**Kick-off: parallel motor mounting kit, size 60**

Customers who build our size 60 ball-screw axis into short machines have no room for a servo motor in line with the screw. They need a parallel kit: a closed 1:1 drive that carries the motor folded back beside the axis. Motor and axis are sold separately. Plan for 800 kits a year.

**What it must do**
- Pass 3 Nm at up to 6,000 rpm, both shafts turning the same way.
- Add no more than 35 kg mm² of rotating inertia.
- Work in any position, from -10 to 60 °C, closed to IP40.
- Let a fitter change the motor with hand tools while the kit stays on the axis.

**Room and mass**
- No wider than the 60 mm motor and axis, and at most 175 mm long.
- At most 60 mm beyond the axis's end face.
- At least 25 mm clear between motor and axis bodies, both 60 mm square, for sensors and clamps.
- At most 1.3 kg.

**Motor face**
- Flange 60 mm square and 7 mm thick, with four 5.5 mm holes on a 70 mm circle, at the corners of a square.
- Spigot 50 mm across, 3 mm high.
- Plain shaft 14 k6, standing out 30 mm, good for 180 N of side load.

**Axis face**
- Centring bore 38 H7, at least 2.5 mm deep.
- Four M5 threads, at least 8 mm deep, on 36 x 29 mm, the 36 lying toward the motor.
- Plain shaft 6 h7, standing out 23 mm. No side load is stated for it, so treat it with care.

Neither shaft has a keyway or a flat, and we may not add one.

We have our own machining, sheet-metal and moulding shops, and regular suppliers for castings, forgings, extrusions, heat treatment, coatings and standard drive parts.

---

**What the brief comes down to**

Three things are hard here. The 6 mm shaft must take 3 Nm without a key, which is 3,000 / 3 = 1,000 N at its surface. It should not be bent by the drive. And everything must fit within 60 mm of width.

**Getting the torque across**

1. **A toothed belt, not gears.** Same sense of rotation needs three gears in line. On 91.5 mm centres each is 45.75 mm across. A solid steel one 10 mm wide weighs 0.129 kg and has ½ x 0.129 x 22.9² = 34 kg mm², so one gear nearly uses up the allowance. A belt turns both shafts the same way with two small pulleys, and needs no oil.

2. **33 teeth at 3 mm pitch.** The pitch diameter is 99 / π = 31.5 mm, so 3 Nm is a pull of 3,000 / 15.76 = 190 N, and 6,000 rpm is 9.9 m/s. A plain 3M belt 15 mm wide carries about 135 N, which is only 2.1 Nm. I take the high-torque 3MGT form, rated at about 300 N. With 35 teeth the pull would fall to 180 N, the motor shaft's limit, but each extra tooth adds about 3 kg mm² to an estimated 30. That would pass 35, so I keep 33, which leaves at least 10 N too much at full torque.

3. **Centres of 91.5 mm.** Two 60 mm bodies, 25 mm between them and 3 mm of fitting travel need 88 mm. The 282 mm belt with 94 teeth gives (94 - 33) x 3 / 2 = 91.5 mm.

**Holding a plain 6 mm shaft**

4. **A slit cone, not a set screw.** A set screw would need 1,000 / (2 x 0.15) = 3.3 kN on one point. It would dent the shaft and push the pulley off centre. Instead each pulley screws onto a slit sleeve by an M18 x 1 thread and draws a 5° cone inward. Tightened to 15 Nm with MoS2 paste (friction 0.06), the draw is 15,000 / 7.7 = 1.95 kN. Here 7.7 mm is the sum of the lever arms for thread pitch, thread friction and cone friction. The cone then carries 1.95 / sin 5° = 22 kN. The 6 mm shaft needs 3,000 / (3 x 0.15) = 6.7 kN. An estimated 19 kN reaches it, which holds 8.5 Nm dry, but only 3.4 Nm if paste gets into the bore.

5. **Steel on steel.** The sleeves are 42CrMo4, because the slit neck is highly stressed during tightening. The pulleys are C45, which expands with the sleeve, so warmth does not loosen the cone.

6. **Shaft ends place the pulleys.** The motor shaft is 7 mm longer than the axis shaft, so a 7 mm motor plate brings both ends to the same depth. Each sleeve's bore stops on its shaft's end, and the pulleys line up within 0.5 mm of their nominal place. The teeth are 17 mm wide, so the 15 mm belt keeps 1 mm of play even with the pulleys at opposite limits.

**Keeping the belt from bending the axis shaft**

7. **A counter bearing.** The belt's centre lies 18.7 mm from the axis face. With all the preload added, 260 N bends the shaft to 260 x 18.7 / 21.2 = 229 MPa, reversing at every turn. That is too much for a shaft with no stated side load. The axis sleeve therefore ends in a hardened 10 mm pin, which runs in a sealed needle bearing HK1012-2RS. At about 2.7 kN rating, 260 N and full speed, its life is (2.7 / 0.26)^(10/3) million turns, or some 6,800 h.

8. **The bracket stands between the strands.** An island in the base, 40 x 18 mm, carries an aluminium bracket on two dowels and two M5 screws. The island's dowel holes are reamed in the set-up that bores the datum for the axis spigot, because a misplaced bearing would itself bend the shaft.

**Tension without an idler**

9. **The motor slides.** An idler would add a rotating part and its bearings, in the space that the bracket needs. Instead the motor plate slides 3 mm toward the axis, which lets both pulleys go on in a slack belt, and 1 mm away to take up stretch. Its spigot runs in an oblong opening, whose ends are the stops.

10. **M4 screws and captive nuts.** The motor's holes would take M5, but the track for an M5 square nut, about 8.3 mm wide, leaves 1.1 mm of side wall. M4 leaves 1.6 mm, and flanged bushes centre the screws in the 5.5 mm holes. At 2 Nm each screw pulls about 2,000 / (0.2 x 4) = 2.5 kN. Four of them at friction 0.1 hold 1,000 N against at most 260 N. The nuts sit in blind T-slots behind staked lugs, so they stay put when the motor is changed.

**A closed housing 60 mm wide**

11. **Two milled halves in 6061-T6.** At 800 a year a casting die is hard to justify, and the spigot, opening, joint face and dowel holes would need machining anyway. The base is 30 mm deep with a 22.5 mm pocket, which leaves 1 mm behind the pulleys. The cover is 23 mm deep, with 1 mm over the bracket and a 2 mm roof.

**Making**
- Base, cover, motor plate, bracket: milled from two sides, anodised.
- Pulleys: turned, with hexagon and grooves milled; rims rolled over the flanges; zinc-plated.
- Pulley flanges: blanked and dished from 0.8 mm galvanised sheet.
- Sleeves: turned, broached, slit; only the axis sleeve's pin is induction-hardened and ground.
- Reducing bushes: turned from free-cutting steel, zinc-plated.
- Bought: belt, needle bearing, dowels, screws, square nuts.
- There are no cables or hoses; the motor brings its own.

**Assembly**
1. Press in the dowels, slide in the nuts and stake the lugs. Press the bearing into its bracket. Screw each sleeve loosely into its pulley, with paste on thread and cone.
2. Screw the base to the axis from inside.
3. Fit plate, motor, bushes and screws, just snug.
4. Degrease shafts and bores. Slide the motor inward and push on both pulleys with the belt.
5. Hold each sleeve with its key and tighten the pulley to 15 Nm.
6. Fit the bracket while the belt is slack.
7. Pull the motor outward with 40 to 70 N and tighten its screws. A plucked strand should ring at 135 to 180 Hz. Both lower figures still have to rise for the cold.
8. Fit the cover.

To change a motor, take off the cover, slacken the belt and the motor pulley, and undo the four motor screws.

**Check against the brief**
- 3 Nm: met by calculation for belt (190 of 300 N) and clamps (8.5 Nm dry); belt rating and grip to be tested.
- 6,000 rpm: to be tested.
- 1:1, same sense: met, with 33 teeth on each pulley and an uncrossed belt.
- Inertia 35 kg mm²: estimated 30, to be tested.
- Width 60 mm: met at the nominal 60, provided the drawing allows no plus tolerance, anodising included. Length 175 mm: met, 157.
- Beyond the axis face, 60 mm: met, 53.
- Gap of 25 mm: met; at the inward stop 28.5 to the motor and 27 to its plate.
- Mass 1.3 kg: met, under 1.2.
- Motor face: met; the 3 mm spigot enters a 3.5 mm seat, and the screws lie on 49.5 x √2 = 70 mm.
- Axis face: met; a 2 mm spigot enters the 2.5 mm bore, and the M5 x 10 screws, on 36 x 29 mm, reach 10 - 3 = 7 mm into 8 mm of thread.
- Motor shaft 180 N: missed at full torque, with 190 N when the idle strand is slack and up to 260 N if all the preload stayed. The limit is reached at about 2.8 Nm at best. The belt also pulls 25.7 mm out on a 30 mm shaft, so each motor's rating must be checked there. Question to the buyer: may the kit go only with motors whose shafts bear 260 N there, or must its torque drop to (180 - 70) x 0.01576 = 1.7 Nm?
- Axis shaft, no stated side load: to be tested. The counter bearing supports it, but a bearing 0.035 mm out of line bends it to an estimated 60 MPa.
- IP40: metal faces close the drive once motor and axis are on; to be tested.
- -10 to 60 °C: missed at the cold end as long as a belt may be set at 40 N; the hot end is to be tested. At -10 °C the housing shortens the centres by 91.5 x 0.000023 x 30 = 0.06 mm, which can slacken a belt set at 40 N. The lower setting must therefore move up toward 70 N; how far is to be measured on a cold kit, and it leaves the fitter a narrower range. At 60 °C the centres grow by 91.5 x 0.000023 x 40 = 0.08 mm and tighten the belt past its setting, so its pull must also be measured on a hot kit before anyone relies on the 260 N and 1.7 Nm above.
- Any position: met for level axes; friction holds the setting and nothing needs an oil level. Not met upright or sloping, as long as a broken belt can drop the load.
- Motor change with hand tools: met; it takes 3, 4 and 8 mm keys, a 22 mm torque spanner and a spring balance, and the base stays on the axis by its own four M5 screws.

**Weak spots still open**
- Above 0.6 to 1.1 Nm, depending on the tension set, the idle strand goes slack. At 3 Nm it lifts an estimated 0.1 mm, in grooves 1.18 mm deep. Keeping it taut would take a setting of 190 N, more than the motor shaft bears, so a run at 3 Nm in both directions must show that no tooth jumps.
- The clamp depends on a clean bore. The fitter's instructions must call for degreasing at every motor change, and the 3.4 Nm with paste in the bore must be proved on a kit.

**A risk I don't accept**
- A motor brake sits ahead of the belt, so it cannot hold a load if the belt breaks. An upright or sloping axis needs a spring-applied brake on its screw or carriage, which must close by itself when the belt breaks and also hold the load while the motor is changed.

The model that follows still lacks this brake, the raised lower belt setting and a remedy for the overload on the motor shaft. No kit is released before the buyer has answered on the motor shaft and the lower belt setting is fixed, and none for upright or sloping axes before the brake is settled.

design.py (build123d, millimetres) builds the pieces and their assembly, and ends with product, the parts list, where each made piece names the folder of its shop programs. Its other words: bodies: what moves as one, the first standing still; joins: how the copies of a body hold; joints: a tree, each at 0 in the pose drawn; holds_by: the pair that keeps a setting, or hand, or load; flexible: thin and springy; stops: copies that meet at the end of a range; couples: gears, screws, belts and cables; order: each copy with the way it comes from, and how far; show: about six seconds of the product at work; stands: false if it is held, hung or bolted down; mounted: what a wall, door or bench holds; set: formed after fitting; hosted: borne by the machine named in part_of; part_of: the larger machine; yearly: how many are made in a year; spec: the ratings, loads, sizes and flows of such a product.

FILE: design.py
"""Parallel kit, size 60: a closed 1:1 toothed belt drive between a servo motor and a ball-screw axis.

Housing pieces are built with X along the line of centres (0 at the motor end), Y across, and Z toward the
cover (0 on the joint face). Turned pieces share that Z, with their own axis through the origin.
"""
import math

from build123d import *


# Outline of both halves
LENGTH = 157
WIDTH = 60
ARCH_R = 180
CORNER_R = 0.8
EDGE_BREAK = 0.5
GROOVE_X = 83
GROOVE_R = 26
GROOVE_DEPTH = 2
COVER_DEPTH = 23
BASE_DEPTH = 30
HEEL_CHAMFER = 3.5  # along the rear edge of the lower arch

# Belt drive: 3 N m is a pull of 190 N, and 6000 rpm is 9.9 m/s. The belt must be of the high-torque class (3MGT),
# taken as good for 300 N at this width; a plain 3M belt carries only 135 N, which is 2.1 N m.
# The motor is pulled out with 40 to 70 N, as its shaft bears only 180 N; a strand then rings at 135 to 180 Hz.
# At 3 N m the pulling strand stretches about 0.5 mm; that slack lifts the belt 0.1 mm in grooves over 1.1 deep.
BELT_PITCH = 3
BELT_TEETH = 94  # stock length 282
BELT_WIDTH = 15
BELT_BACK = 0.8  # outside the pitch line
BELT_LAND = 0.38  # inside the pitch line
BELT_TOOTH_H = 1.14
TOOTH_CROWN_R = 0.85  # 3MGT form, in belt and pulley alike
TOOTH_FLANK_R = 1.52
TOOTH_FILLET_R = 0.25  # the root of the belt's tooth and the tip of the pulley's
TOOTH_PLAY = 0.04  # all round, in the pulley's groove
PULLEY_TEETH = 33
PITCH_R = PULLEY_TEETH * BELT_PITCH / (2 * math.pi)
CENTRES = (BELT_TEETH - PULLEY_TEETH) * BELT_PITCH / 2
MOTOR_X = 38
AXIS_X = MOTOR_X + CENTRES
SLIDE_IN = 3  # the motor slides toward the axis, so that both pulleys go on in the slack belt
SLIDE_OUT = 1  # and away from it to take up stretch
SLIDE_TRAVEL = SLIDE_IN + SLIDE_OUT
SLIDE_MIDDLE = (SLIDE_IN - SLIDE_OUT) / 2

# Screws, ISO 4762; M4 and M5 give thread, pitch, head diameter, head height and key.
# M5 is tightened to 6 N m, M4 to 2 N m; the six screws inside the housing are set with thread locker.
M4 = (4, 0.7, 7, 4, 3)
M5 = (5, 0.8, 8.5, 5, 4)
M4_CLEAR = 4.5
M5_CLEAR = 5.5
M5_CORE = 4.2
M5_COUNTERBORE = 10
TAP_DEPTH = 12
CORE_DEPTH = 15
HOLE_BREAK = 0.3
COVER_SCREW_L = 25
AXIS_SCREW_L = 10
BRACKET_SCREW_L = 20
MOTOR_SCREW_L = 25
COVER_SCREW_Y = 24
COVER_SCREW_ROWS = (101, 137)
COVER_SCREW_END = 6
COVER_SCREW_SINK = 6
COVER_SCREWS = [(COVER_SCREW_END, 0)] + [(x, s * COVER_SCREW_Y) for x in COVER_SCREW_ROWS for s in (1, -1)]

# Motor face: 60 mm servo flange, bolt circle 70, spigot 50 x 3, shaft 14 x 30
MOTOR_SQUARE = 49.5
MOTOR_SCREWS = [(a * MOTOR_SQUARE / 2, b * MOTOR_SQUARE / 2) for a in (-1, 1) for b in (1, -1)]
MOTOR_FLANGE = 7  # the motor's own flange fills this gap, so that the screws squeeze motor, plate and base together
MOTOR_SEAT_D = 50  # H7
MOTOR_SEAT_DEPTH = 3.5
MOTOR_SHAFT_D = 14  # k6
MOTOR_SHAFT_L = 30
MOTOR_BORE_D = MOTOR_SHAFT_D + 0.02  # F7, so that the sleeve goes on by hand
PLATE_LENGTH = 63
PLATE_WIDTH = 59
PLATE_THICK = 7
PLATE_CORNER_R = 4
PLATE_BREAK = 0.3
GUIDE_W = 38  # oblong opening in the base
GUIDE_PLAY = 0.2
GUIDE_L = GUIDE_W - GUIDE_PLAY + SLIDE_TRAVEL
GUIDE_H = 3  # the plate's spigot
SHAFT_HOLE_D = 30  # round each sleeve
BUSH_D = 5.3  # fits the 5.5 holes of the motor's flange
BUSH_L = 3.8
BUSH_FLANGE_D = 7.8
BUSH_FLANGE_T = 0.7
BUSH_BORE = 4.2
BUSH_LEAD = 0.3
NUT_AF = 7  # square nut
NUT_H = 3.2

# Axis face: ball-screw axis with centring 38 H7, four M5 on 36 x 29, shaft 6 h7 that stands out 23
AXIS_SPIGOT_D = 37.98  # g6
AXIS_SPIGOT_H = 2
AXIS_PATTERN = (36, 29)
AXIS_SCREWS = [(AXIS_X + a * AXIS_PATTERN[0] / 2, b * AXIS_PATTERN[1] / 2) for a in (-1, 1) for b in (1, -1)]
AXIS_SEAT_DEPTH = 27
AXIS_SEAT_D = 9.5
AXIS_SHAFT_D = 6  # H7 in the sleeve
AXIS_SHAFT_L = 23

# Inside the base
POCKET_DEPTH = 22.5
POCKET_FROM = 12
POCKET_TO = 152.5
POCKET_W = 39
POCKET_R = 5
BAY_W = 42  # the pocket widens round the motor pulley
BAY_TO = 72
BAY_BLEND = 6
ISLAND_X = 84
ISLAND_L = 40
ISLAND_W = 18
ISLAND_R = 4
ISLAND_PITCH = 22
ISLAND_HOLES = [(ISLAND_X + s * ISLAND_PITCH / 2, 0) for s in (-1, 1)]

# Nut tracks: two blind T-slots under the motor plate. The nuts go in at the window, and a lug is staked up behind each,
# so that it is captive; with the plate at either stop, nuts that lie at that end are within 0.3 of its holes.
TRACKS = [(MOTOR_X + SLIDE_MIDDLE, s * MOTOR_SQUARE / 2) for s in (1, -1)]
NUT_SEATS = [(MOTOR_X + SLIDE_MIDDLE + x, y) for x, y in MOTOR_SCREWS]
NUT_ROOM = NUT_AF + SLIDE_TRAVEL + 0.6  # from the lug to where the track's round end stops the nut
TRACK_W = 7.3
TRACK_H = 3.5
TRACK_R = 3.5
TRACK_LIP = 2.5  # squeezed between nut and plate
TRACK_L = 66
TRACK_NECK_L = TRACK_L - TRACK_W + M4_CLEAR
TRACK_FLOOR = TRACK_LIP + TRACK_H - BASE_DEPTH
WINDOW_L = 11
WINDOW_R = 2.2
LUG = (1.2, 3, 1)  # length, width and height
SCREW_SLOT_L = M4_CLEAR + SLIDE_TRAVEL + 0.6  # room for the screw's tip
SCREW_SLOT_DEPTH = 11.5

# Inside the cover
REGISTER_H = 1.2  # enters the base's pocket
REGISTER_PLAY = 0.3
ROOM_W = 35.5  # wider than the pulleys' flanges
ROOM_DEPTH = 21
ROOM_L = CENTRES + SLIDE_OUT + ROOM_W
ROOM_X = (MOTOR_X - SLIDE_OUT + AXIS_X) / 2

# Pulley: with its sleeve home on the shaft's end, the collar's face comes flush with the joint face, within 0.5.
# Its steel expands as the sleeve's does, so the clamp keeps its grip when warm.
PULLEY_OD = round(2 * (PITCH_R - BELT_LAND), 2)
TOOTH_FACE = 17  # the belt keeps 1 mm of side play with the pulleys at opposite limits
HEX_AF = 22  # for a 22 mm spanner
HEX_CORNER_D = 24.6
HEX_H = 4.5
COLLAR_D = 25
COLLAR_L = 2
HUB_L = 0.9  # behind the rear flange
FLANGE_SEAT_D = 26.4
FLANGE_PLAY = 0.2
FLANGE_D = 34
FLANGE_T = 0.8
FLANGE_FLAT_D = 31
FLANGE_FLARE = 10  # degrees, leads the belt in
BEAD_D = 27.6  # the seat's rim, rolled over the flange
BEAD_H = 0.4
TEETH_FRONT = -COLLAR_L - FLANGE_T
TEETH_REAR = TEETH_FRONT - TOOTH_FACE
PULLEY_REAR = TEETH_REAR - FLANGE_T - HUB_L
BELT_Z = (TEETH_FRONT + TEETH_REAR) / 2

# Clamping sleeves: cone and thread get silicone-free MoS2 paste (friction 0.06); bores and shafts are degreased (0.15).
# 15 N m on the hexagon gives 2 kN of draw and 22 kN on the cone. At the loosest fit 19 kN reach the 6 mm shaft, which
# holds 8.5 N m, and 3.4 N m if paste gets into the bore; with plain grease (0.1) 11 kN, 4.9 and 3.3 N m.
# The 14 mm shaft holds over twice as much.
THREAD_D = 18  # M18 x 1
THREAD_PITCH = 1
THREAD_FRONT = 6
THREAD_REAR = -7
THREAD_LEAD = 0.8
THREAD_MOUTH = 0.2
NECK_W = 4  # lets the fingers bend
MOTOR_NECK_D = 16.4
AXIS_NECK_D = 10
CONE_ANGLE = 5  # degrees a side
CONE_SMALL_D = 19
CONE_FRONT = THREAD_REAR - NECK_W
CONE_DRAW = 2  # room for the cone to be drawn further in
CONE_STEP = 0.3  # the cone is relieved near the neck, so that the pulley presses the fingers' free ends
CONE_STEP_Z = -15
SLEEVE_REAR = -27.5
SLITS = 6
SLIT_W = 0.8
SLIT_END = THREAD_REAR - 0.5
MOTOR_BORE_END = MOTOR_SHAFT_L - BASE_DEPTH - PLATE_THICK  # each bore's floor stops on its shaft's end
AXIS_BORE_END = AXIS_SHAFT_L - BASE_DEPTH
BORE_RELIEF = (1.5, 6.2)  # width and diameter of the reamer's run-out in the axis sleeve
MOTOR_SOCKET_AF = 8.1  # for an 8 mm key
AXIS_SOCKET_AF = 5.1  # for a 5 mm key
MOTOR_SOCKET_DEPTH = THREAD_FRONT - MOTOR_BORE_END
AXIS_SOCKET_DEPTH = 7
CHIP_ROOM = 1.5  # under the socket
SOCKET_R = 0.5
LEAD = 0.5  # lead-in chamfers

# Counter bearing: sealed drawn cup needle bearing HK1012-2RS, greased for life, on the axis sleeve's pin. At the pin's
# 56 HRC it is rated about 2.7 kN; the belt pulls with 0.26 kN at most. Two dowels set it in line with the axis's centring.
NEEDLE_BORE = 10
NEEDLE_OD = 14
NEEDLE_L = 12
NEEDLE_WALL = 0.5
NEEDLE_D = 1.5
NEEDLES = 18
NEEDLE_SEAL = 1.5  # at each end
NEEDLE_ROOM = NEEDLE_L - 2 * (NEEDLE_WALL + NEEDLE_SEAL)
PIN_D = NEEDLE_BORE - 0.005  # h6
PIN_END = 20
PIN_LEAD = (0.8, 9.1)  # length and small diameter of the 30 degree lead-in for the seals
PIN_RELIEF = (1, 9.4)  # width and diameter of the wheel's run-out
BRACKET_BORE = NEEDLE_OD - 0.03  # R7
SEAT_LEAD = (0.8, 15)  # depth and angle of the cup's lead-in
SEAT_RELIEF = (0.8, 14.4)  # width and diameter of the relief at the shoulder
BRACKET_LIP_D = 12
BRACKET_W = 24
BRACKET_R = 4
BRACKET_TOP = 20
BRACKET_UNDER = 7
BEARING_SEAT = 19.2
FOOT_X = ISLAND_X - AXIS_X  # the foot covers the island
BRACKET_SEAT = 11
BRACKET_HOLES = [(x - AXIS_X, y) for x, y in ISLAND_HOLES]
DOWEL_D = 3  # m6
DOWEL_L = 10
DOWEL_PRESSED = 6  # its length in the island
DOWEL_TIGHT = DOWEL_D - 0.02  # reamed, in the island
DOWEL_SLIP = DOWEL_D + 0.02  # reamed, in the bracket
ISLAND_DOWEL_DEPTH = DOWEL_PRESSED + 1.5
BRACKET_DOWEL_DEPTH = DOWEL_L - DOWEL_PRESSED + 1.5
DOWEL_OFFSET = (16, 4.5)  # from the island's middle
ISLAND_DOWELS = [(ISLAND_X + s * DOWEL_OFFSET[0], s * DOWEL_OFFSET[1]) for s in (-1, 1)]
BRACKET_DOWELS = [(x - AXIS_X, y) for x, y in ISLAND_DOWELS]


def cone_r(z):
    """Radius of the clamping cone at z."""
    return CONE_SMALL_D / 2 + (CONE_FRONT - z) * math.tan(math.radians(CONE_ANGLE))


def housing_outline():
    """Straight sides with a groove in each, and an arch at either end."""
    with BuildSketch() as outline:
        with Locations((LENGTH / 2, 0)):
            Rectangle(LENGTH + 2, WIDTH)
        for centre in (ARCH_R, LENGTH - ARCH_R):
            with Locations(Location((centre, 0), 90)):
                Circle(ARCH_R, mode=Mode.INTERSECT)
        fillet(outline.vertices(), CORNER_R)
        with Locations(*[(GROOVE_X, s * (WIDTH / 2 - GROOVE_DEPTH + GROOVE_R)) for s in (1, -1)]):
            Circle(GROOVE_R, mode=Mode.SUBTRACT)
    return outline.sketch


def pocket_outline():
    """The belt's room in the base."""
    side = [(POCKET_FROM, BAY_W / 2), (BAY_TO - BAY_BLEND, BAY_W / 2), (BAY_TO, POCKET_W / 2), (POCKET_TO, POCKET_W / 2)]
    with BuildSketch() as pocket:
        Polygon(*[(x, -y) for x, y in side], *side[::-1], align=None)
        fillet(pocket.vertices(), POCKET_R)
    return pocket.sketch


def island_outline():
    with BuildSketch() as island:
        with Locations((ISLAND_X, 0)):
            RectangleRounded(ISLAND_L, ISLAND_W, ISLAND_R)
    return island.sketch


def register_outline():
    with BuildSketch() as register:
        with Locations(((POCKET_FROM + POCKET_TO) / 2, 0)):
            RectangleRounded(POCKET_TO - POCKET_FROM - REGISTER_PLAY, POCKET_W - REGISTER_PLAY, POCKET_R)
    return register.sketch


def bracket_outline():
    """Round about the bearing, square behind the screws."""
    length = ISLAND_L / 2 - FOOT_X
    with BuildSketch() as outline:
        with Locations((-length / 2, 0)):
            Rectangle(length, BRACKET_W)
        fillet(outline.vertices().group_by(Axis.X)[0], BRACKET_R)
        Circle(BRACKET_W / 2)
    return outline.sketch


def tooth_form(play=0):
    """The 3MGT tooth as (across, depth); each three points make an arc: fillet, flank, crown, flank, fillet."""
    flank, rise, r = TOOTH_FLANK_R + play, BELT_TOOTH_H - TOOTH_CROWN_R, TOOTH_FILLET_R
    start, end = math.asin(r / (flank + r)), math.asin(rise / (TOOTH_FLANK_R - TOOTH_CROWN_R))
    offset = rise / math.tan(end)
    foot = (flank + r) * math.cos(start) - offset
    half = [(foot, 0), (foot - r * math.sqrt(0.5), r - r * math.sqrt(0.5)),
            *[(flank * math.cos(a) - offset, flank * math.sin(a)) for a in (start, (start + end) / 2, end)]]
    return [(-across, depth) for across, depth in half] + [(0, BELT_TOOTH_H + play)] + half[::-1]


def groove_points():
    """The same with its play, laid round the pulley as the groove on +X."""
    polar = [(PULLEY_OD / 2 - depth, across) for across, depth in tooth_form(TOOTH_PLAY)]
    return [(r * math.cos(across / r), r * math.sin(across / r)) for r, across in polar]


def arcs_of(points):
    return [points[k:k + 3] for k in range(0, len(points) - 1, 2)]


def edges_at(part, z):
    return part.edges().filter_by(lambda e: all(abs(e.position_at(t).Z - z) < 1e-6 for t in (0, 0.5, 1)))


def circles_at(part, z, d):
    return edges_at(part, z).filter_by(GeomType.CIRCLE).filter_by(lambda e: abs(e.radius - d / 2) < 1e-6)


def make_base(staked=True):
    """As it is with the nuts in and the lugs staked up behind them."""
    with BuildPart() as base:
        extrude(housing_outline(), amount=-BASE_DEPTH)
        chamfer(edges_at(base, -BASE_DEPTH), EDGE_BREAK)
        extrude(pocket_outline() - island_outline(), amount=-POCKET_DEPTH, mode=Mode.SUBTRACT)
        chamfer(edges_at(base, 0), EDGE_BREAK)
        with BuildSketch(Plane.XZ):  # heel
            Polygon((-1, -BASE_DEPTH + HEEL_CHAMFER + 1), (-1, -BASE_DEPTH - 1), (HEEL_CHAMFER + 1, -BASE_DEPTH - 1), align=None)
        revolve(axis=Axis((ARCH_R, 0, 0), (0, 0, 1)), mode=Mode.SUBTRACT)
        with BuildSketch(Plane.XY.offset(-BASE_DEPTH)):  # spigot for the axis
            with Locations((AXIS_X, 0)):
                Circle(AXIS_SPIGOT_D / 2)
        extrude(amount=-AXIS_SPIGOT_H)
        with BuildSketch(Plane.XY.offset(-POCKET_DEPTH)):  # openings in the floor
            with Locations((MOTOR_X + SLIDE_MIDDLE, 0)):
                SlotOverall(GUIDE_L, GUIDE_W)
            with Locations((AXIS_X, 0)):
                Circle(SHAFT_HOLE_D / 2)
        extrude(amount=-BASE_DEPTH, mode=Mode.SUBTRACT)
        chamfer(edges_at(base, -BASE_DEPTH - AXIS_SPIGOT_H), LEAD)
        with BuildSketch(Plane.XY.offset(-BASE_DEPTH)):  # necks and windows of the nut tracks
            with Locations(*TRACKS):
                SlotOverall(TRACK_NECK_L, M4_CLEAR)
                RectangleRounded(WINDOW_L, TRACK_W, WINDOW_R)
        extrude(amount=TRACK_LIP, mode=Mode.SUBTRACT)
        rear = base.faces().filter_by_position(Axis.Z, -BASE_DEPTH, -BASE_DEPTH).sort_by(SortBy.AREA)[-1]
        guide, *tracks, _ = rear.inner_wires().sort_by_distance((MOTOR_X, 0, -BASE_DEPTH))
        chamfer(guide.edges(), LEAD)
        chamfer([edge for track in tracks for edge in track.edges()], HOLE_BREAK)
        with BuildSketch(Plane.XY.offset(TRACK_FLOOR)):  # their undercuts keep the nuts from turning or lifting
            with Locations(*TRACKS):
                RectangleRounded(TRACK_L, TRACK_W, TRACK_R)
        extrude(amount=-TRACK_H, mode=Mode.SUBTRACT)
        with BuildSketch(Plane.XY.offset(-BASE_DEPTH)):  # room for the screws' tips
            with Locations(*NUT_SEATS):
                SlotOverall(SCREW_SLOT_L, M4_CLEAR)
        extrude(amount=SCREW_SLOT_DEPTH, mode=Mode.SUBTRACT)
        if staked:  # a chisel punch raises each lug out of the dent behind it
            length, width, height = LUG
            for mode, way in ((Mode.ADD, 1), (Mode.SUBTRACT, -1)):
                with BuildSketch(*[Plane((x, y, TRACK_FLOOR), x_dir=(1, 0, 0), z_dir=(0, 1, 0)) for x, y in TRACKS]):
                    with Locations(((MOTOR_SQUARE - NUT_ROOM) / 2 - length, 0)):
                        Polygon((0, 0), (way * length, 0), (way * length, way * height), align=None)
                    mirror(about=Plane.YZ)
                extrude(amount=width / 2, both=True, mode=mode)
        with Locations(*[(x, y, -POCKET_DEPTH) for x, y in AXIS_SCREWS]):
            CounterBoreHole(M5_CLEAR / 2, AXIS_SEAT_D / 2, AXIS_SEAT_DEPTH - POCKET_DEPTH, BASE_DEPTH - POCKET_DEPTH)
        with Locations(*COVER_SCREWS, *ISLAND_HOLES):  # tapped M5
            CounterSinkHole(M5[0] / 2, M5[0] / 2 + HOLE_BREAK, TAP_DEPTH, 90)
            Hole(M5_CORE / 2, CORE_DEPTH)
        with Locations(*ISLAND_DOWELS):
            CounterSinkHole(DOWEL_TIGHT / 2, DOWEL_D / 2 + HOLE_BREAK, ISLAND_DOWEL_DEPTH, 90)
    return base.part


def make_cover():
    with BuildPart() as cover:
        extrude(housing_outline(), amount=COVER_DEPTH)
        chamfer(edges_at(cover, 0) + edges_at(cover, COVER_DEPTH), EDGE_BREAK)
        extrude(register_outline(), amount=-REGISTER_H)
        with BuildSketch(Plane.XY.offset(-REGISTER_H)):  # room for the hexagons and the counter bearing
            with Locations((ROOM_X, 0)):
                SlotOverall(ROOM_L, ROOM_W)
        extrude(amount=REGISTER_H + ROOM_DEPTH, mode=Mode.SUBTRACT)
        chamfer(edges_at(cover, -REGISTER_H), EDGE_BREAK)
        with Locations(*[(x, y, COVER_DEPTH) for x, y in COVER_SCREWS]):
            CounterBoreHole(M5_CLEAR / 2, M5_COUNTERBORE / 2, COVER_SCREW_SINK, COVER_DEPTH)
        chamfer(circles_at(cover, COVER_DEPTH, M5_COUNTERBORE), HOLE_BREAK)
    return cover.part


def make_motor_plate():
    """Z = 0 lies on the base; the motor stands on the far side."""
    with BuildPart() as plate:
        with BuildSketch():
            RectangleRounded(PLATE_LENGTH, PLATE_WIDTH, PLATE_CORNER_R)
        extrude(amount=-PLATE_THICK)
        chamfer(edges_at(plate, 0) + edges_at(plate, -PLATE_THICK), PLATE_BREAK)
        with BuildSketch():  # spigot that runs in the base's opening
            Circle((GUIDE_W - GUIDE_PLAY) / 2)
        extrude(amount=GUIDE_H)
        with Locations(Plane.XY.offset(-PLATE_THICK).reverse()):  # seat for the motor's spigot
            CounterBoreHole(SHAFT_HOLE_D / 2, MOTOR_SEAT_D / 2, MOTOR_SEAT_DEPTH)
            with Locations(*MOTOR_SCREWS):
                CounterSinkHole(M4_CLEAR / 2, M4_CLEAR / 2 + HOLE_BREAK, counter_sink_angle=90)
        chamfer(edges_at(plate, GUIDE_H) + circles_at(plate, -PLATE_THICK, MOTOR_SEAT_D), LEAD)
    return plate.part


def make_bearing_bracket():
    """Z = 0 lies on the island; the bearing's axis passes through the origin."""
    with BuildPart() as bracket:
        extrude(bracket_outline(), amount=BRACKET_TOP)
        chamfer(edges_at(bracket, BRACKET_TOP), EDGE_BREAK)
        with Locations((FOOT_X + ISLAND_L / 2, 0, BRACKET_UNDER)):  # the arm reaches over the pulley
            Box(LENGTH, WIDTH, BRACKET_TOP, align=(Align.MIN, Align.CENTER, Align.MAX), mode=Mode.SUBTRACT)
        with Locations(Plane.XY.offset(BRACKET_UNDER).reverse()):  # bearing seat with its shoulder
            CounterBoreHole(BRACKET_LIP_D / 2, BRACKET_BORE / 2, BEARING_SEAT - BRACKET_UNDER)
            CounterSinkHole(BRACKET_BORE / 2, BRACKET_BORE / 2 + SEAT_LEAD[0] * math.tan(math.radians(SEAT_LEAD[1])), 2 * SEAT_LEAD[0], 2 * SEAT_LEAD[1])
        with Locations((0, 0, BEARING_SEAT)):
            Cylinder(SEAT_RELIEF[1] / 2, SEAT_RELIEF[0], align=(Align.CENTER, Align.CENTER, Align.MAX), mode=Mode.SUBTRACT)
        with Locations(*[(x, y, BRACKET_TOP) for x, y in BRACKET_HOLES]):
            CounterBoreHole(M5_CLEAR / 2, M5_COUNTERBORE / 2, BRACKET_TOP - BRACKET_SEAT)
        chamfer(circles_at(bracket, BRACKET_TOP, M5_COUNTERBORE), HOLE_BREAK)
        with Locations(*[Pos(x, y) * Rot(180, 0, 0) for x, y in BRACKET_DOWELS]):
            CounterSinkHole(DOWEL_SLIP / 2, DOWEL_D / 2 + HOLE_BREAK, BRACKET_DOWEL_DEPTH, 90)
    return bracket.part


def pulley_profile(rim_d, rim_h):
    """Half section of the pulley; the rim of each flange seat is rim_d across and stands rim_h beyond its flange."""
    bore, seat, collar, rim = THREAD_D / 2, FLANGE_SEAT_D / 2, COLLAR_D / 2, rim_d / 2
    front, rear = TEETH_FRONT + FLANGE_T, TEETH_REAR - FLANGE_T
    corner, cone_end = HEX_CORNER_D / 2, CONE_FRONT + CONE_DRAW
    points = [(bore, HEX_H - THREAD_MOUTH), (bore + THREAD_MOUTH, HEX_H), (HEX_AF / 2, HEX_H), (corner, HEX_H - (corner - HEX_AF / 2) * math.tan(math.radians(30))),
              (corner, 0), (collar, 0), (collar, front + rim_h), (rim, front + rim_h), (rim, front), (seat, front), (seat, TEETH_FRONT),
              (PULLEY_OD / 2, TEETH_FRONT), (PULLEY_OD / 2, TEETH_REAR), (seat, TEETH_REAR), (seat, rear), (rim, rear), (rim, rear - rim_h),
              (collar, rear - rim_h), (collar, PULLEY_REAR), (cone_r(PULLEY_REAR) + LEAD, PULLEY_REAR),
              (cone_r(PULLEY_REAR + LEAD), PULLEY_REAR + LEAD), (cone_r(cone_end), cone_end), (bore, cone_end + cone_r(cone_end) - bore)]
    return [p for p, q in zip(points, points[1:] + points[:1]) if p != q]


def make_pulley(rim_d=BEAD_D, rim_h=BEAD_H):
    """As it is with both flanges on and the rims rolled over."""
    points = groove_points()
    with BuildSketch() as groove:
        with BuildLine():
            for arc in arcs_of(points):
                ThreePointArc(*arc)
            Polyline(points[-1], (PULLEY_OD / 2 + 1, 0), points[0])
        make_face()
    with BuildPart() as pulley:
        with BuildSketch(Plane.XZ):
            Polygon(*pulley_profile(rim_d, rim_h), align=None)
        revolve(axis=Axis.Z)
        with BuildSketch():  # spanner flats
            Circle(COLLAR_D)
            RegularPolygon(HEX_AF / 2, 6, major_radius=False, rotation=30, mode=Mode.SUBTRACT)
        extrude(amount=HEX_H, mode=Mode.SUBTRACT)
        with BuildSketch(Plane.XY.offset(TEETH_REAR)):
            with PolarLocations(0, PULLEY_TEETH):
                add(groove.sketch)
        extrude(amount=TOOTH_FACE, mode=Mode.SUBTRACT)
    return pulley.part


def flange_face(z):
    """A face of the flange, z from the one that guides the belt: flat, then flared."""
    flare = math.radians(FLANGE_FLARE)
    knee = FLANGE_FLAT_D / 2 - z * math.tan(flare / 2)
    return [((FLANGE_SEAT_D + FLANGE_PLAY) / 2, z), (knee, z), (FLANGE_D / 2, z + (FLANGE_D / 2 - knee) * math.tan(flare))]


def make_pulley_flange():
    with BuildPart() as flange:
        with BuildSketch(Plane.XZ):
            Polygon(*flange_face(0), *flange_face(FLANGE_T)[::-1], align=None)
        revolve(axis=Axis.Z)
    return flange.part


def cone_profile():
    """Outside of a sleeve from its rear face to the neck: the cone that the pulley rides on, a small step, and the relieved part."""
    relief = CONE_STEP_Z + 2 * CONE_STEP
    return [(cone_r(SLEEVE_REAR) - HOLE_BREAK, SLEEVE_REAR), (cone_r(SLEEVE_REAR + HOLE_BREAK), SLEEVE_REAR + HOLE_BREAK),
            (cone_r(CONE_STEP_Z), CONE_STEP_Z), (cone_r(relief) - CONE_STEP, relief), (cone_r(CONE_FRONT) - CONE_STEP, CONE_FRONT)]


def clamping_sleeve(shaft_d, bore_end, neck_d, socket_af, socket_depth, nose):
    """A slit cone behind a thread; nose is the outline in front of the thread, out to the end face."""
    thread, end = THREAD_D / 2, nose[-1][1]
    with BuildPart() as sleeve:
        with BuildSketch(Plane.XZ):
            Polygon((0, SLEEVE_REAR), *cone_profile(), (thread, CONE_FRONT), (thread, THREAD_FRONT - THREAD_LEAD), *nose, (0, end), align=None)
            with Locations((neck_d / 2 + THREAD_D / 2, THREAD_REAR - NECK_W / 2)):
                SlotOverall(THREAD_D, NECK_W, mode=Mode.SUBTRACT)
        revolve(axis=Axis.Z)
        with Locations(Plane.XY.offset(SLEEVE_REAR).reverse()):  # bore for the shaft
            CounterSinkHole(shaft_d / 2, shaft_d / 2 + LEAD, bore_end - SLEEVE_REAR, 90)
        with Locations((0, 0, end)):  # socket for the key that holds the sleeve
            CounterSinkHole(socket_af / 2, socket_af / math.sqrt(3) + HOLE_BREAK, socket_depth + CHIP_ROOM, 90)
        with BuildSketch(Plane.XY.offset(end)) as socket:
            RegularPolygon(socket_af / 2, 6, major_radius=False)
            fillet(socket.vertices(), SOCKET_R)
        extrude(amount=-socket_depth, mode=Mode.SUBTRACT)
        with BuildSketch(Plane.XY.offset(SLEEVE_REAR)):
            for k in range(SLITS // 2):
                Rectangle(2 * THREAD_D, SLIT_W, rotation=k * 360 / SLITS)
        extrude(amount=SLIT_END - SLEEVE_REAR, mode=Mode.SUBTRACT)
    return sleeve.part


def make_motor_sleeve():
    nose = [(THREAD_D / 2 - THREAD_LEAD, THREAD_FRONT)]
    return clamping_sleeve(MOTOR_BORE_D, MOTOR_BORE_END, MOTOR_NECK_D, MOTOR_SOCKET_AF, MOTOR_SOCKET_DEPTH, nose)


def make_axis_sleeve():
    pin, relief, start = PIN_D / 2, PIN_RELIEF[1] / 2, THREAD_FRONT + PIN_RELIEF[0]
    nose = [(THREAD_D / 2 - THREAD_LEAD, THREAD_FRONT), (relief, THREAD_FRONT), (relief, start), (pin, start), (pin, PIN_END - PIN_LEAD[0]), (PIN_LEAD[1] / 2, PIN_END)]
    with BuildPart() as sleeve:
        add(clamping_sleeve(AXIS_SHAFT_D, AXIS_BORE_END, AXIS_NECK_D, AXIS_SOCKET_AF, AXIS_SOCKET_DEPTH, nose))
        with Locations((0, 0, AXIS_BORE_END)):
            Cylinder(BORE_RELIEF[1] / 2, BORE_RELIEF[0], align=(Align.CENTER, Align.CENTER, Align.MAX), mode=Mode.SUBTRACT)
    return sleeve.part


def make_reducing_bush():
    """Z = 0 bears on the motor's flange."""
    with BuildPart() as bush:
        Cylinder(BUSH_D / 2, BUSH_L, align=(Align.CENTER, Align.CENTER, Align.MIN))
        chamfer(edges_at(bush, BUSH_L), BUSH_LEAD)
        Cylinder(BUSH_FLANGE_D / 2, BUSH_FLANGE_T, align=(Align.CENTER, Align.CENTER, Align.MAX))
        Hole(BUSH_BORE / 2)
        chamfer(circles_at(bush, -BUSH_FLANGE_T, BUSH_BORE), BUSH_LEAD)
    return bush.part


def belt_point(s, h):
    """The point s along the pitch line, from where it leaves the motor pulley, and h outside it."""
    half = CENTRES + math.pi * PITCH_R
    lap, s = divmod(s, half)
    turn = max(s - CENTRES, 0) / PITCH_R
    x, y = min(s, CENTRES) + (PITCH_R + h) * math.sin(turn), (PITCH_R + h) * math.cos(turn)
    return (CENTRES - x, -y) if lap % 2 else (x, y)


def make_toothed_belt():
    """Round its two pulleys, the motor's at the origin; its width is centred on Z = 0."""
    teeth = [[belt_point(k * BELT_PITCH + across, -BELT_LAND - depth) for across, depth in tooth_form()] for k in range(BELT_TEETH)]
    with BuildPart() as belt:
        with BuildSketch():
            with Locations((CENTRES / 2, 0)):
                SlotCenterToCenter(CENTRES, 2 * (PITCH_R + BELT_BACK))
            with BuildLine():  # the teeth, and the lands between them
                add([Edge.make_three_point_arc(*arc) for tooth in teeth for arc in arcs_of(tooth)])
                add([Edge.make_line(tooth[-1], after[0]) for tooth, after in zip(teeth, teeth[1:] + teeth[:1])])
            make_face(mode=Mode.SUBTRACT)
        extrude(amount=BELT_WIDTH / 2, both=True)
    return belt.part


def make_bearing_cup():
    """With a lip seal in each end."""
    with BuildPart() as cup:
        Cylinder(NEEDLE_OD / 2, NEEDLE_L)
        fillet(cup.edges().filter_by(GeomType.CIRCLE), 0.8 * NEEDLE_WALL)
        Cylinder(NEEDLE_OD / 2 - NEEDLE_WALL, NEEDLE_ROOM, mode=Mode.SUBTRACT)
        Hole(NEEDLE_BORE / 2 + 0.02)
    return cup.part


def make_bearing_needles():
    middle = (NEEDLE_BORE + NEEDLE_D) / 2
    with BuildPart() as needles:
        Cylinder(middle + 0.25 * NEEDLE_D, NEEDLE_ROOM - 0.2)  # cage
        Hole(middle - 0.2 * NEEDLE_D)
        with PolarLocations(middle, NEEDLES):
            Cylinder(NEEDLE_D / 2 - 0.01, NEEDLE_ROOM - 1.2)
    return needles.part


def make_dowel():
    with BuildPart() as dowel:
        Cylinder(DOWEL_D / 2, DOWEL_L, align=(Align.CENTER, Align.CENTER, Align.MIN))
        chamfer(dowel.edges().filter_by(GeomType.CIRCLE), HOLE_BREAK)
    return dowel.part


def make_cap_screw(size, length):
    d, _, head_d, head_h, key = size
    with BuildPart() as screw:
        Cylinder(head_d / 2, head_h, align=(Align.CENTER, Align.CENTER, Align.MIN))
        fillet(edges_at(screw, head_h), d / 12)
        Cylinder(d / 2, length, align=(Align.CENTER, Align.CENTER, Align.MAX))
        chamfer(edges_at(screw, -length), 0.12 * d)
        with BuildSketch(Plane.XY.offset(head_h)):
            RegularPolygon(key / 2, 6, major_radius=False)
        extrude(amount=-0.55 * head_h, mode=Mode.SUBTRACT)
        with Locations((0, 0, head_h)):  # lead-in for the key
            CounterSinkHole(0.45 * key, 0.6 * key, 0.5 * head_h, 120)
    return screw.part


def make_square_nut():
    with BuildPart() as nut:
        Box(NUT_AF, NUT_AF, NUT_H, align=(Align.CENTER, Align.CENTER, Align.MIN))
        with BuildSketch(Plane.XZ):  # the corners are chamfered on top
            Polygon((NUT_AF / 2, NUT_H), (NUT_AF, NUT_H - NUT_AF / 2 * math.tan(math.radians(30))), (NUT_AF, NUT_H), align=None)
        revolve(axis=Axis.Z, mode=Mode.SUBTRACT)
        Hole(M4[0] / 2)
    return nut.part


# The kit stands upright, motor end down, with its cover toward -y
KIT = Plane((0, 0, 0), x_dir=(0, 0, 1), z_dir=(0, -1, 0)).location
MOTOR = KIT * Pos(MOTOR_X, 0)
AXIS = KIT * Pos(AXIS_X, 0)
FLIP = Rot(180, 0, 0)
BUSH_Z = -BASE_DEPTH - PLATE_THICK - MOTOR_FLANGE
BEARING_Z = BEARING_SEAT - NEEDLE_L / 2
MESH = Rot(0, 0, 90)  # a groove of the motor pulley meets the belt's first tooth
HALF_TOOTH = Rot(0, 0, 180 / PULLEY_TEETH)  # the centres are an odd number of half pitches apart

if __name__ == "__main__":
    pulley, flange, bush, nut = make_pulley(), make_pulley_flange(), make_reducing_bush(), make_square_nut()
    cover_screw, axis_screw = make_cap_screw(M5, COVER_SCREW_L), make_cap_screw(M5, AXIS_SCREW_L)
    motor_screw, bracket_screw, dowel = make_cap_screw(M4, MOTOR_SCREW_L), make_cap_screw(M5, BRACKET_SCREW_L), make_dowel()
    flange_seats = [Pos(0, 0, TEETH_FRONT), Pos(0, 0, TEETH_REAR) * FLIP]
    assembly = Compound(children=[
        KIT * make_base(),  # Base-1
        KIT * make_cover(),  # Cover-1
        *[KIT * Pos(x, y, COVER_DEPTH - COVER_SCREW_SINK) * cover_screw for x, y in COVER_SCREWS],  # Cover screw
        *[KIT * Pos(x, y, -AXIS_SEAT_DEPTH) * axis_screw for x, y in AXIS_SCREWS],  # Axis screw
        MOTOR * Pos(0, 0, -BASE_DEPTH) * make_motor_plate(),  # Motor plate-1
        *[MOTOR * Pos(x, y, TRACK_LIP - BASE_DEPTH) * nut for x, y in MOTOR_SCREWS],  # Square nut
        *[MOTOR * Pos(x, y, BUSH_Z) * bush for x, y in MOTOR_SCREWS],  # Reducing bush
        *[MOTOR * Pos(x, y, BUSH_Z - BUSH_FLANGE_T) * FLIP * motor_screw for x, y in MOTOR_SCREWS],  # Motor screw
        MOTOR * MESH * pulley,  # Pulley-1
        AXIS * MESH * HALF_TOOTH * pulley,  # Pulley-2
        *[shaft * seat * flange for shaft in (MOTOR, AXIS) for seat in flange_seats],  # Pulley flange
        MOTOR * make_motor_sleeve(),  # Motor sleeve-1
        AXIS * make_axis_sleeve(),  # Axis sleeve-1
        MOTOR * Pos(0, 0, BELT_Z) * make_toothed_belt(),  # Toothed belt-1
        AXIS * make_bearing_bracket(),  # Bearing bracket-1
        AXIS * Pos(0, 0, BEARING_Z) * make_bearing_cup(),  # Bearing cup-1
        AXIS * Pos(0, 0, BEARING_Z) * make_bearing_needles(),  # Bearing needles-1
        *[KIT * Pos(x, y, BRACKET_SEAT) * bracket_screw for x, y in ISLAND_HOLES],  # Bracket screw
        *[KIT * Pos(x, y, -DOWEL_PRESSED) * dowel for x, y in ISLAND_DOWELS],  # Dowel
    ])


def copies(name, *numbers):
    return [f"{name}-{n}" for n in numbers]


def fine_thread(male, front, rear):
    return [{"male": male, "d": THREAD_D, "pitch": THREAD_PITCH, "from": [0, 0, front], "to": [0, 0, rear]}]


def pulley_set(name, n, sleeve):
    """A pulley gets its flanges and is screwed loosely onto its sleeve."""
    return {"group": name, "steps": [
        {"put": [f"Pulley-{n}"]},
        {"put": [f"Pulley flange-{2 * n - 1}"], "from": FRONT, "travel": 15},
        {"put": [f"Pulley flange-{2 * n}"], "from": REAR, "travel": 10},
        {"put": [sleeve], "from": REAR, "travel": 45}]}


FRONT, REAR, UP = [0, -1, 0], [0, 1, 0], [0, 0, 1]
FOUR = (1, 2, 3, 4)
ANODISED = {"material": "aluminium 6061-T6", "finish": "anodised aluminium"}
NEEDLE_BEARING = f"drawn cup needle bearing HK1012-2RS, sealed both sides, {NEEDLE_BORE} x {NEEDLE_OD} x {NEEDLE_L}"

# The kit is passive: supply, brake, encoder and their cables belong to the motor, so it has no drives and no cables.
product = {
    "name": "Parallel kit, size 60",
    "yearly": 800,
    "part_of": "ball-screw linear axis with servo motor",
    "stands": False,
    "mounted": ["Base-1"],
    "pieces": {
        "Base": {"folder": "base", **ANODISED, "set": True},
        "Cover": {"folder": "cover", **ANODISED},
        "Motor plate": {"folder": "motor_plate", **ANODISED},
        "Bearing bracket": {"folder": "bearing_bracket", **ANODISED},
        "Pulley": {"folder": "pulley", "material": "steel C45", "finish": "zinc steel", "set": True,
                   "threads": fine_thread(False, HEX_H, CONE_FRONT + CONE_DRAW)},
        "Pulley flange": {"folder": "pulley_flange", "material": "galvanised steel DX51D", "finish": "zinc steel"},
        "Motor sleeve": {"folder": "motor_sleeve", "material": "alloy steel 42CrMo4", "finish": "bright steel",
                         "threads": fine_thread(True, THREAD_FRONT, THREAD_REAR)},
        "Axis sleeve": {"folder": "axis_sleeve", "material": "alloy steel 42CrMo4", "finish": "bright steel",
                        "threads": fine_thread(True, THREAD_FRONT, THREAD_REAR)},
        "Reducing bush": {"folder": "reducing_bush", "material": "free-cutting steel 11SMnPb30", "finish": "zinc steel"},
        "Toothed belt": {"bought": f"timing belt round-tooth {BELT_PITCH} mm high-torque 3MGT, {BELT_WIDTH} wide, endless, {BELT_TEETH * BELT_PITCH} long, {BELT_TEETH} teeth",
                         "material": "rubber", "finish": "black rubber", "grams": 9.3, "flexible": True},
        "Bearing cup": {"bought": NEEDLE_BEARING, "material": "case-hardened sheet steel", "finish": "bright steel", "grams": 2.9},
        "Bearing needles": {"bought": NEEDLE_BEARING, "material": "bearing steel 100Cr6 needles in a steel cage", "finish": "bright steel", "grams": 1.6},
        "Cover screw": {"bought": f"ISO4762 M5x{COVER_SCREW_L}", "finish": "zinc steel"},
        "Axis screw": {"bought": f"ISO4762 M5x{AXIS_SCREW_L}", "finish": "zinc steel", "hosted": True},
        "Bracket screw": {"bought": f"ISO4762 M5x{BRACKET_SCREW_L}", "finish": "zinc steel"},
        "Dowel": {"bought": f"hardened dowel pin {DOWEL_D} m6 x {DOWEL_L}, steel, ISO 8734", "material": "hardened steel, 60 HRC", "finish": "ground steel", "grams": 0.55},
        "Motor screw": {"bought": f"ISO4762 M4x{MOTOR_SCREW_L}", "finish": "zinc steel"},
        "Square nut": {"bought": f"square nut M4, {NUT_AF} across flats, {NUT_H} high", "material": "steel", "finish": "zinc steel", "grams": 0.9,
                       "threads": [{"male": False, "d": M4[0], "pitch": M4[1], "from": [0, 0, 0], "to": [0, 0, NUT_H]}]},
    },
    "bodies": {
        "housing": ["Base-1"],
        "motor slide": ["Motor plate-1", *copies("Square nut", *FOUR), *copies("Reducing bush", *FOUR), *copies("Motor screw", *FOUR)],
        "motor pulley": ["Pulley-1", *copies("Pulley flange", 1, 2), "Motor sleeve-1"],
        "axis pulley": ["Pulley-2", *copies("Pulley flange", 3, 4), "Axis sleeve-1", "Bearing needles-1"],
    },
    "joins": [
        *[[f"Pulley-{(n + 1) // 2}", f"Pulley flange-{n}", "stake"] for n in FOUR],
        ["Bearing cup-1", "Bearing bracket-1", "press"],
        *[[dowel, "Base-1", "press"] for dowel in copies("Dowel", 1, 2)],
    ],
    "joints": [
        # Friction of plate and nuts on the base keeps the setting, five times over the belt's pull, but only with the motor's
        # flange under the bushes: without the motor the screws clamp nothing and the plate is only captive
        {"name": "tension", "type": "slide", "on": "housing", "moves": "motor slide", "at": [0, BASE_DEPTH, MOTOR_X], "axis": UP,
         "range": [-SLIDE_OUT, SLIDE_IN], "holds_by": ["Square nut-1", "Base-1"]},
        {"name": "input", "type": "hinge", "on": "motor slide", "moves": "motor pulley", "at": [0, -BELT_Z, MOTOR_X], "axis": REAR, "hosted": True},
        {"name": "output", "type": "hinge", "on": "housing", "moves": "axis pulley", "at": [0, -BELT_Z, AXIS_X], "axis": REAR, "hosted": True},
    ],
    "stops": [{"joint": "tension", "at": at, "between": ["Motor plate-1", "Base-1"]} for at in (-SLIDE_OUT, SLIDE_IN)],
    "couples": [{"follows": "output", "drive": "input", "ratio": 1, "between": ["Pulley-2", "Pulley-1"], "belt": "Toothed belt-1"}],
    "order": [
        {"put": ["Base-1"]},
        {"put": copies("Dowel", 1, 2), "from": FRONT, "travel": 15},
        {"put": copies("Square nut", 1, 2), "path": [[0, 0, SLIDE_MIDDLE + MOTOR_SQUARE / 2], [0, 15, 0]]},
        {"put": copies("Square nut", 3, 4), "path": [[0, 0, SLIDE_MIDDLE - MOTOR_SQUARE / 2], [0, 15, 0]]},  # then the four lugs are staked
        {"put": copies("Axis screw", *FOUR), "from": FRONT, "travel": 40},
        {"put": ["Motor plate-1"], "from": REAR, "travel": 10},
        # The motor goes on here, with its screws just snug, so that it slides without tipping
        {"put": copies("Reducing bush", *FOUR), "from": REAR, "travel": 10},
        {"put": copies("Motor screw", *FOUR), "from": REAR, "travel": 30},
        {"group": "belt drive", "steps": [
            pulley_set("motor pulley set", 1, "Motor sleeve-1"),
            pulley_set("axis pulley set", 2, "Axis sleeve-1"),
            {"put": ["Toothed belt-1"]},
            {"put": ["@motor pulley set"], "path": [[0, 0, 40], [0, 45, 0]]},
            {"put": ["@axis pulley set"], "path": [[0, 0, -40], [0, 45, 0]]}]},
        # Bores and shafts are degreased; each key holds its sleeve home on the shaft's end while the pulley gets 15 N m
        {"put": ["@belt drive"], "from": FRONT, "travel": 35},
        {"group": "counter bearing", "steps": [
            {"put": ["Bearing bracket-1"]},
            {"put": ["Bearing cup-1", "Bearing needles-1"], "from": REAR, "travel": 25}]},
        {"put": ["@counter bearing"], "from": FRONT, "travel": 25},
        {"put": copies("Bracket screw", 1, 2), "from": FRONT, "travel": 30},
        # Only now, with the counter bearing fast, is the belt tensioned and are the motor's screws tightened
        {"put": ["Cover-1"], "from": FRONT, "travel": 25},
        {"put": copies("Cover screw", *FOUR, 5), "from": FRONT, "travel": 35},
    ],
    "show": [
        {"move": {"tension": SLIDE_IN}, "seconds": 0.8},
        {"move": {"tension": 0}, "seconds": 0.8},
        {"move": {"input": 1080}, "seconds": 2.5},
        {"move": {"input": 0}, "seconds": 2.5},
    ],
    "spec": {
        "grams": 1120,
        "size": [LENGTH, WIDTH, None],
        "ip": 40,  # once motor and axis close the two rear openings
        "work": [{"drive": "input", "by": "motor", "out": "output", "travel": 360, "newtons": 3000}],
        "mates": [["Motor plate-1", "PCD 70"]],
        "loads": [{"joint": "output", "newton_metres": 3}],
    },
}
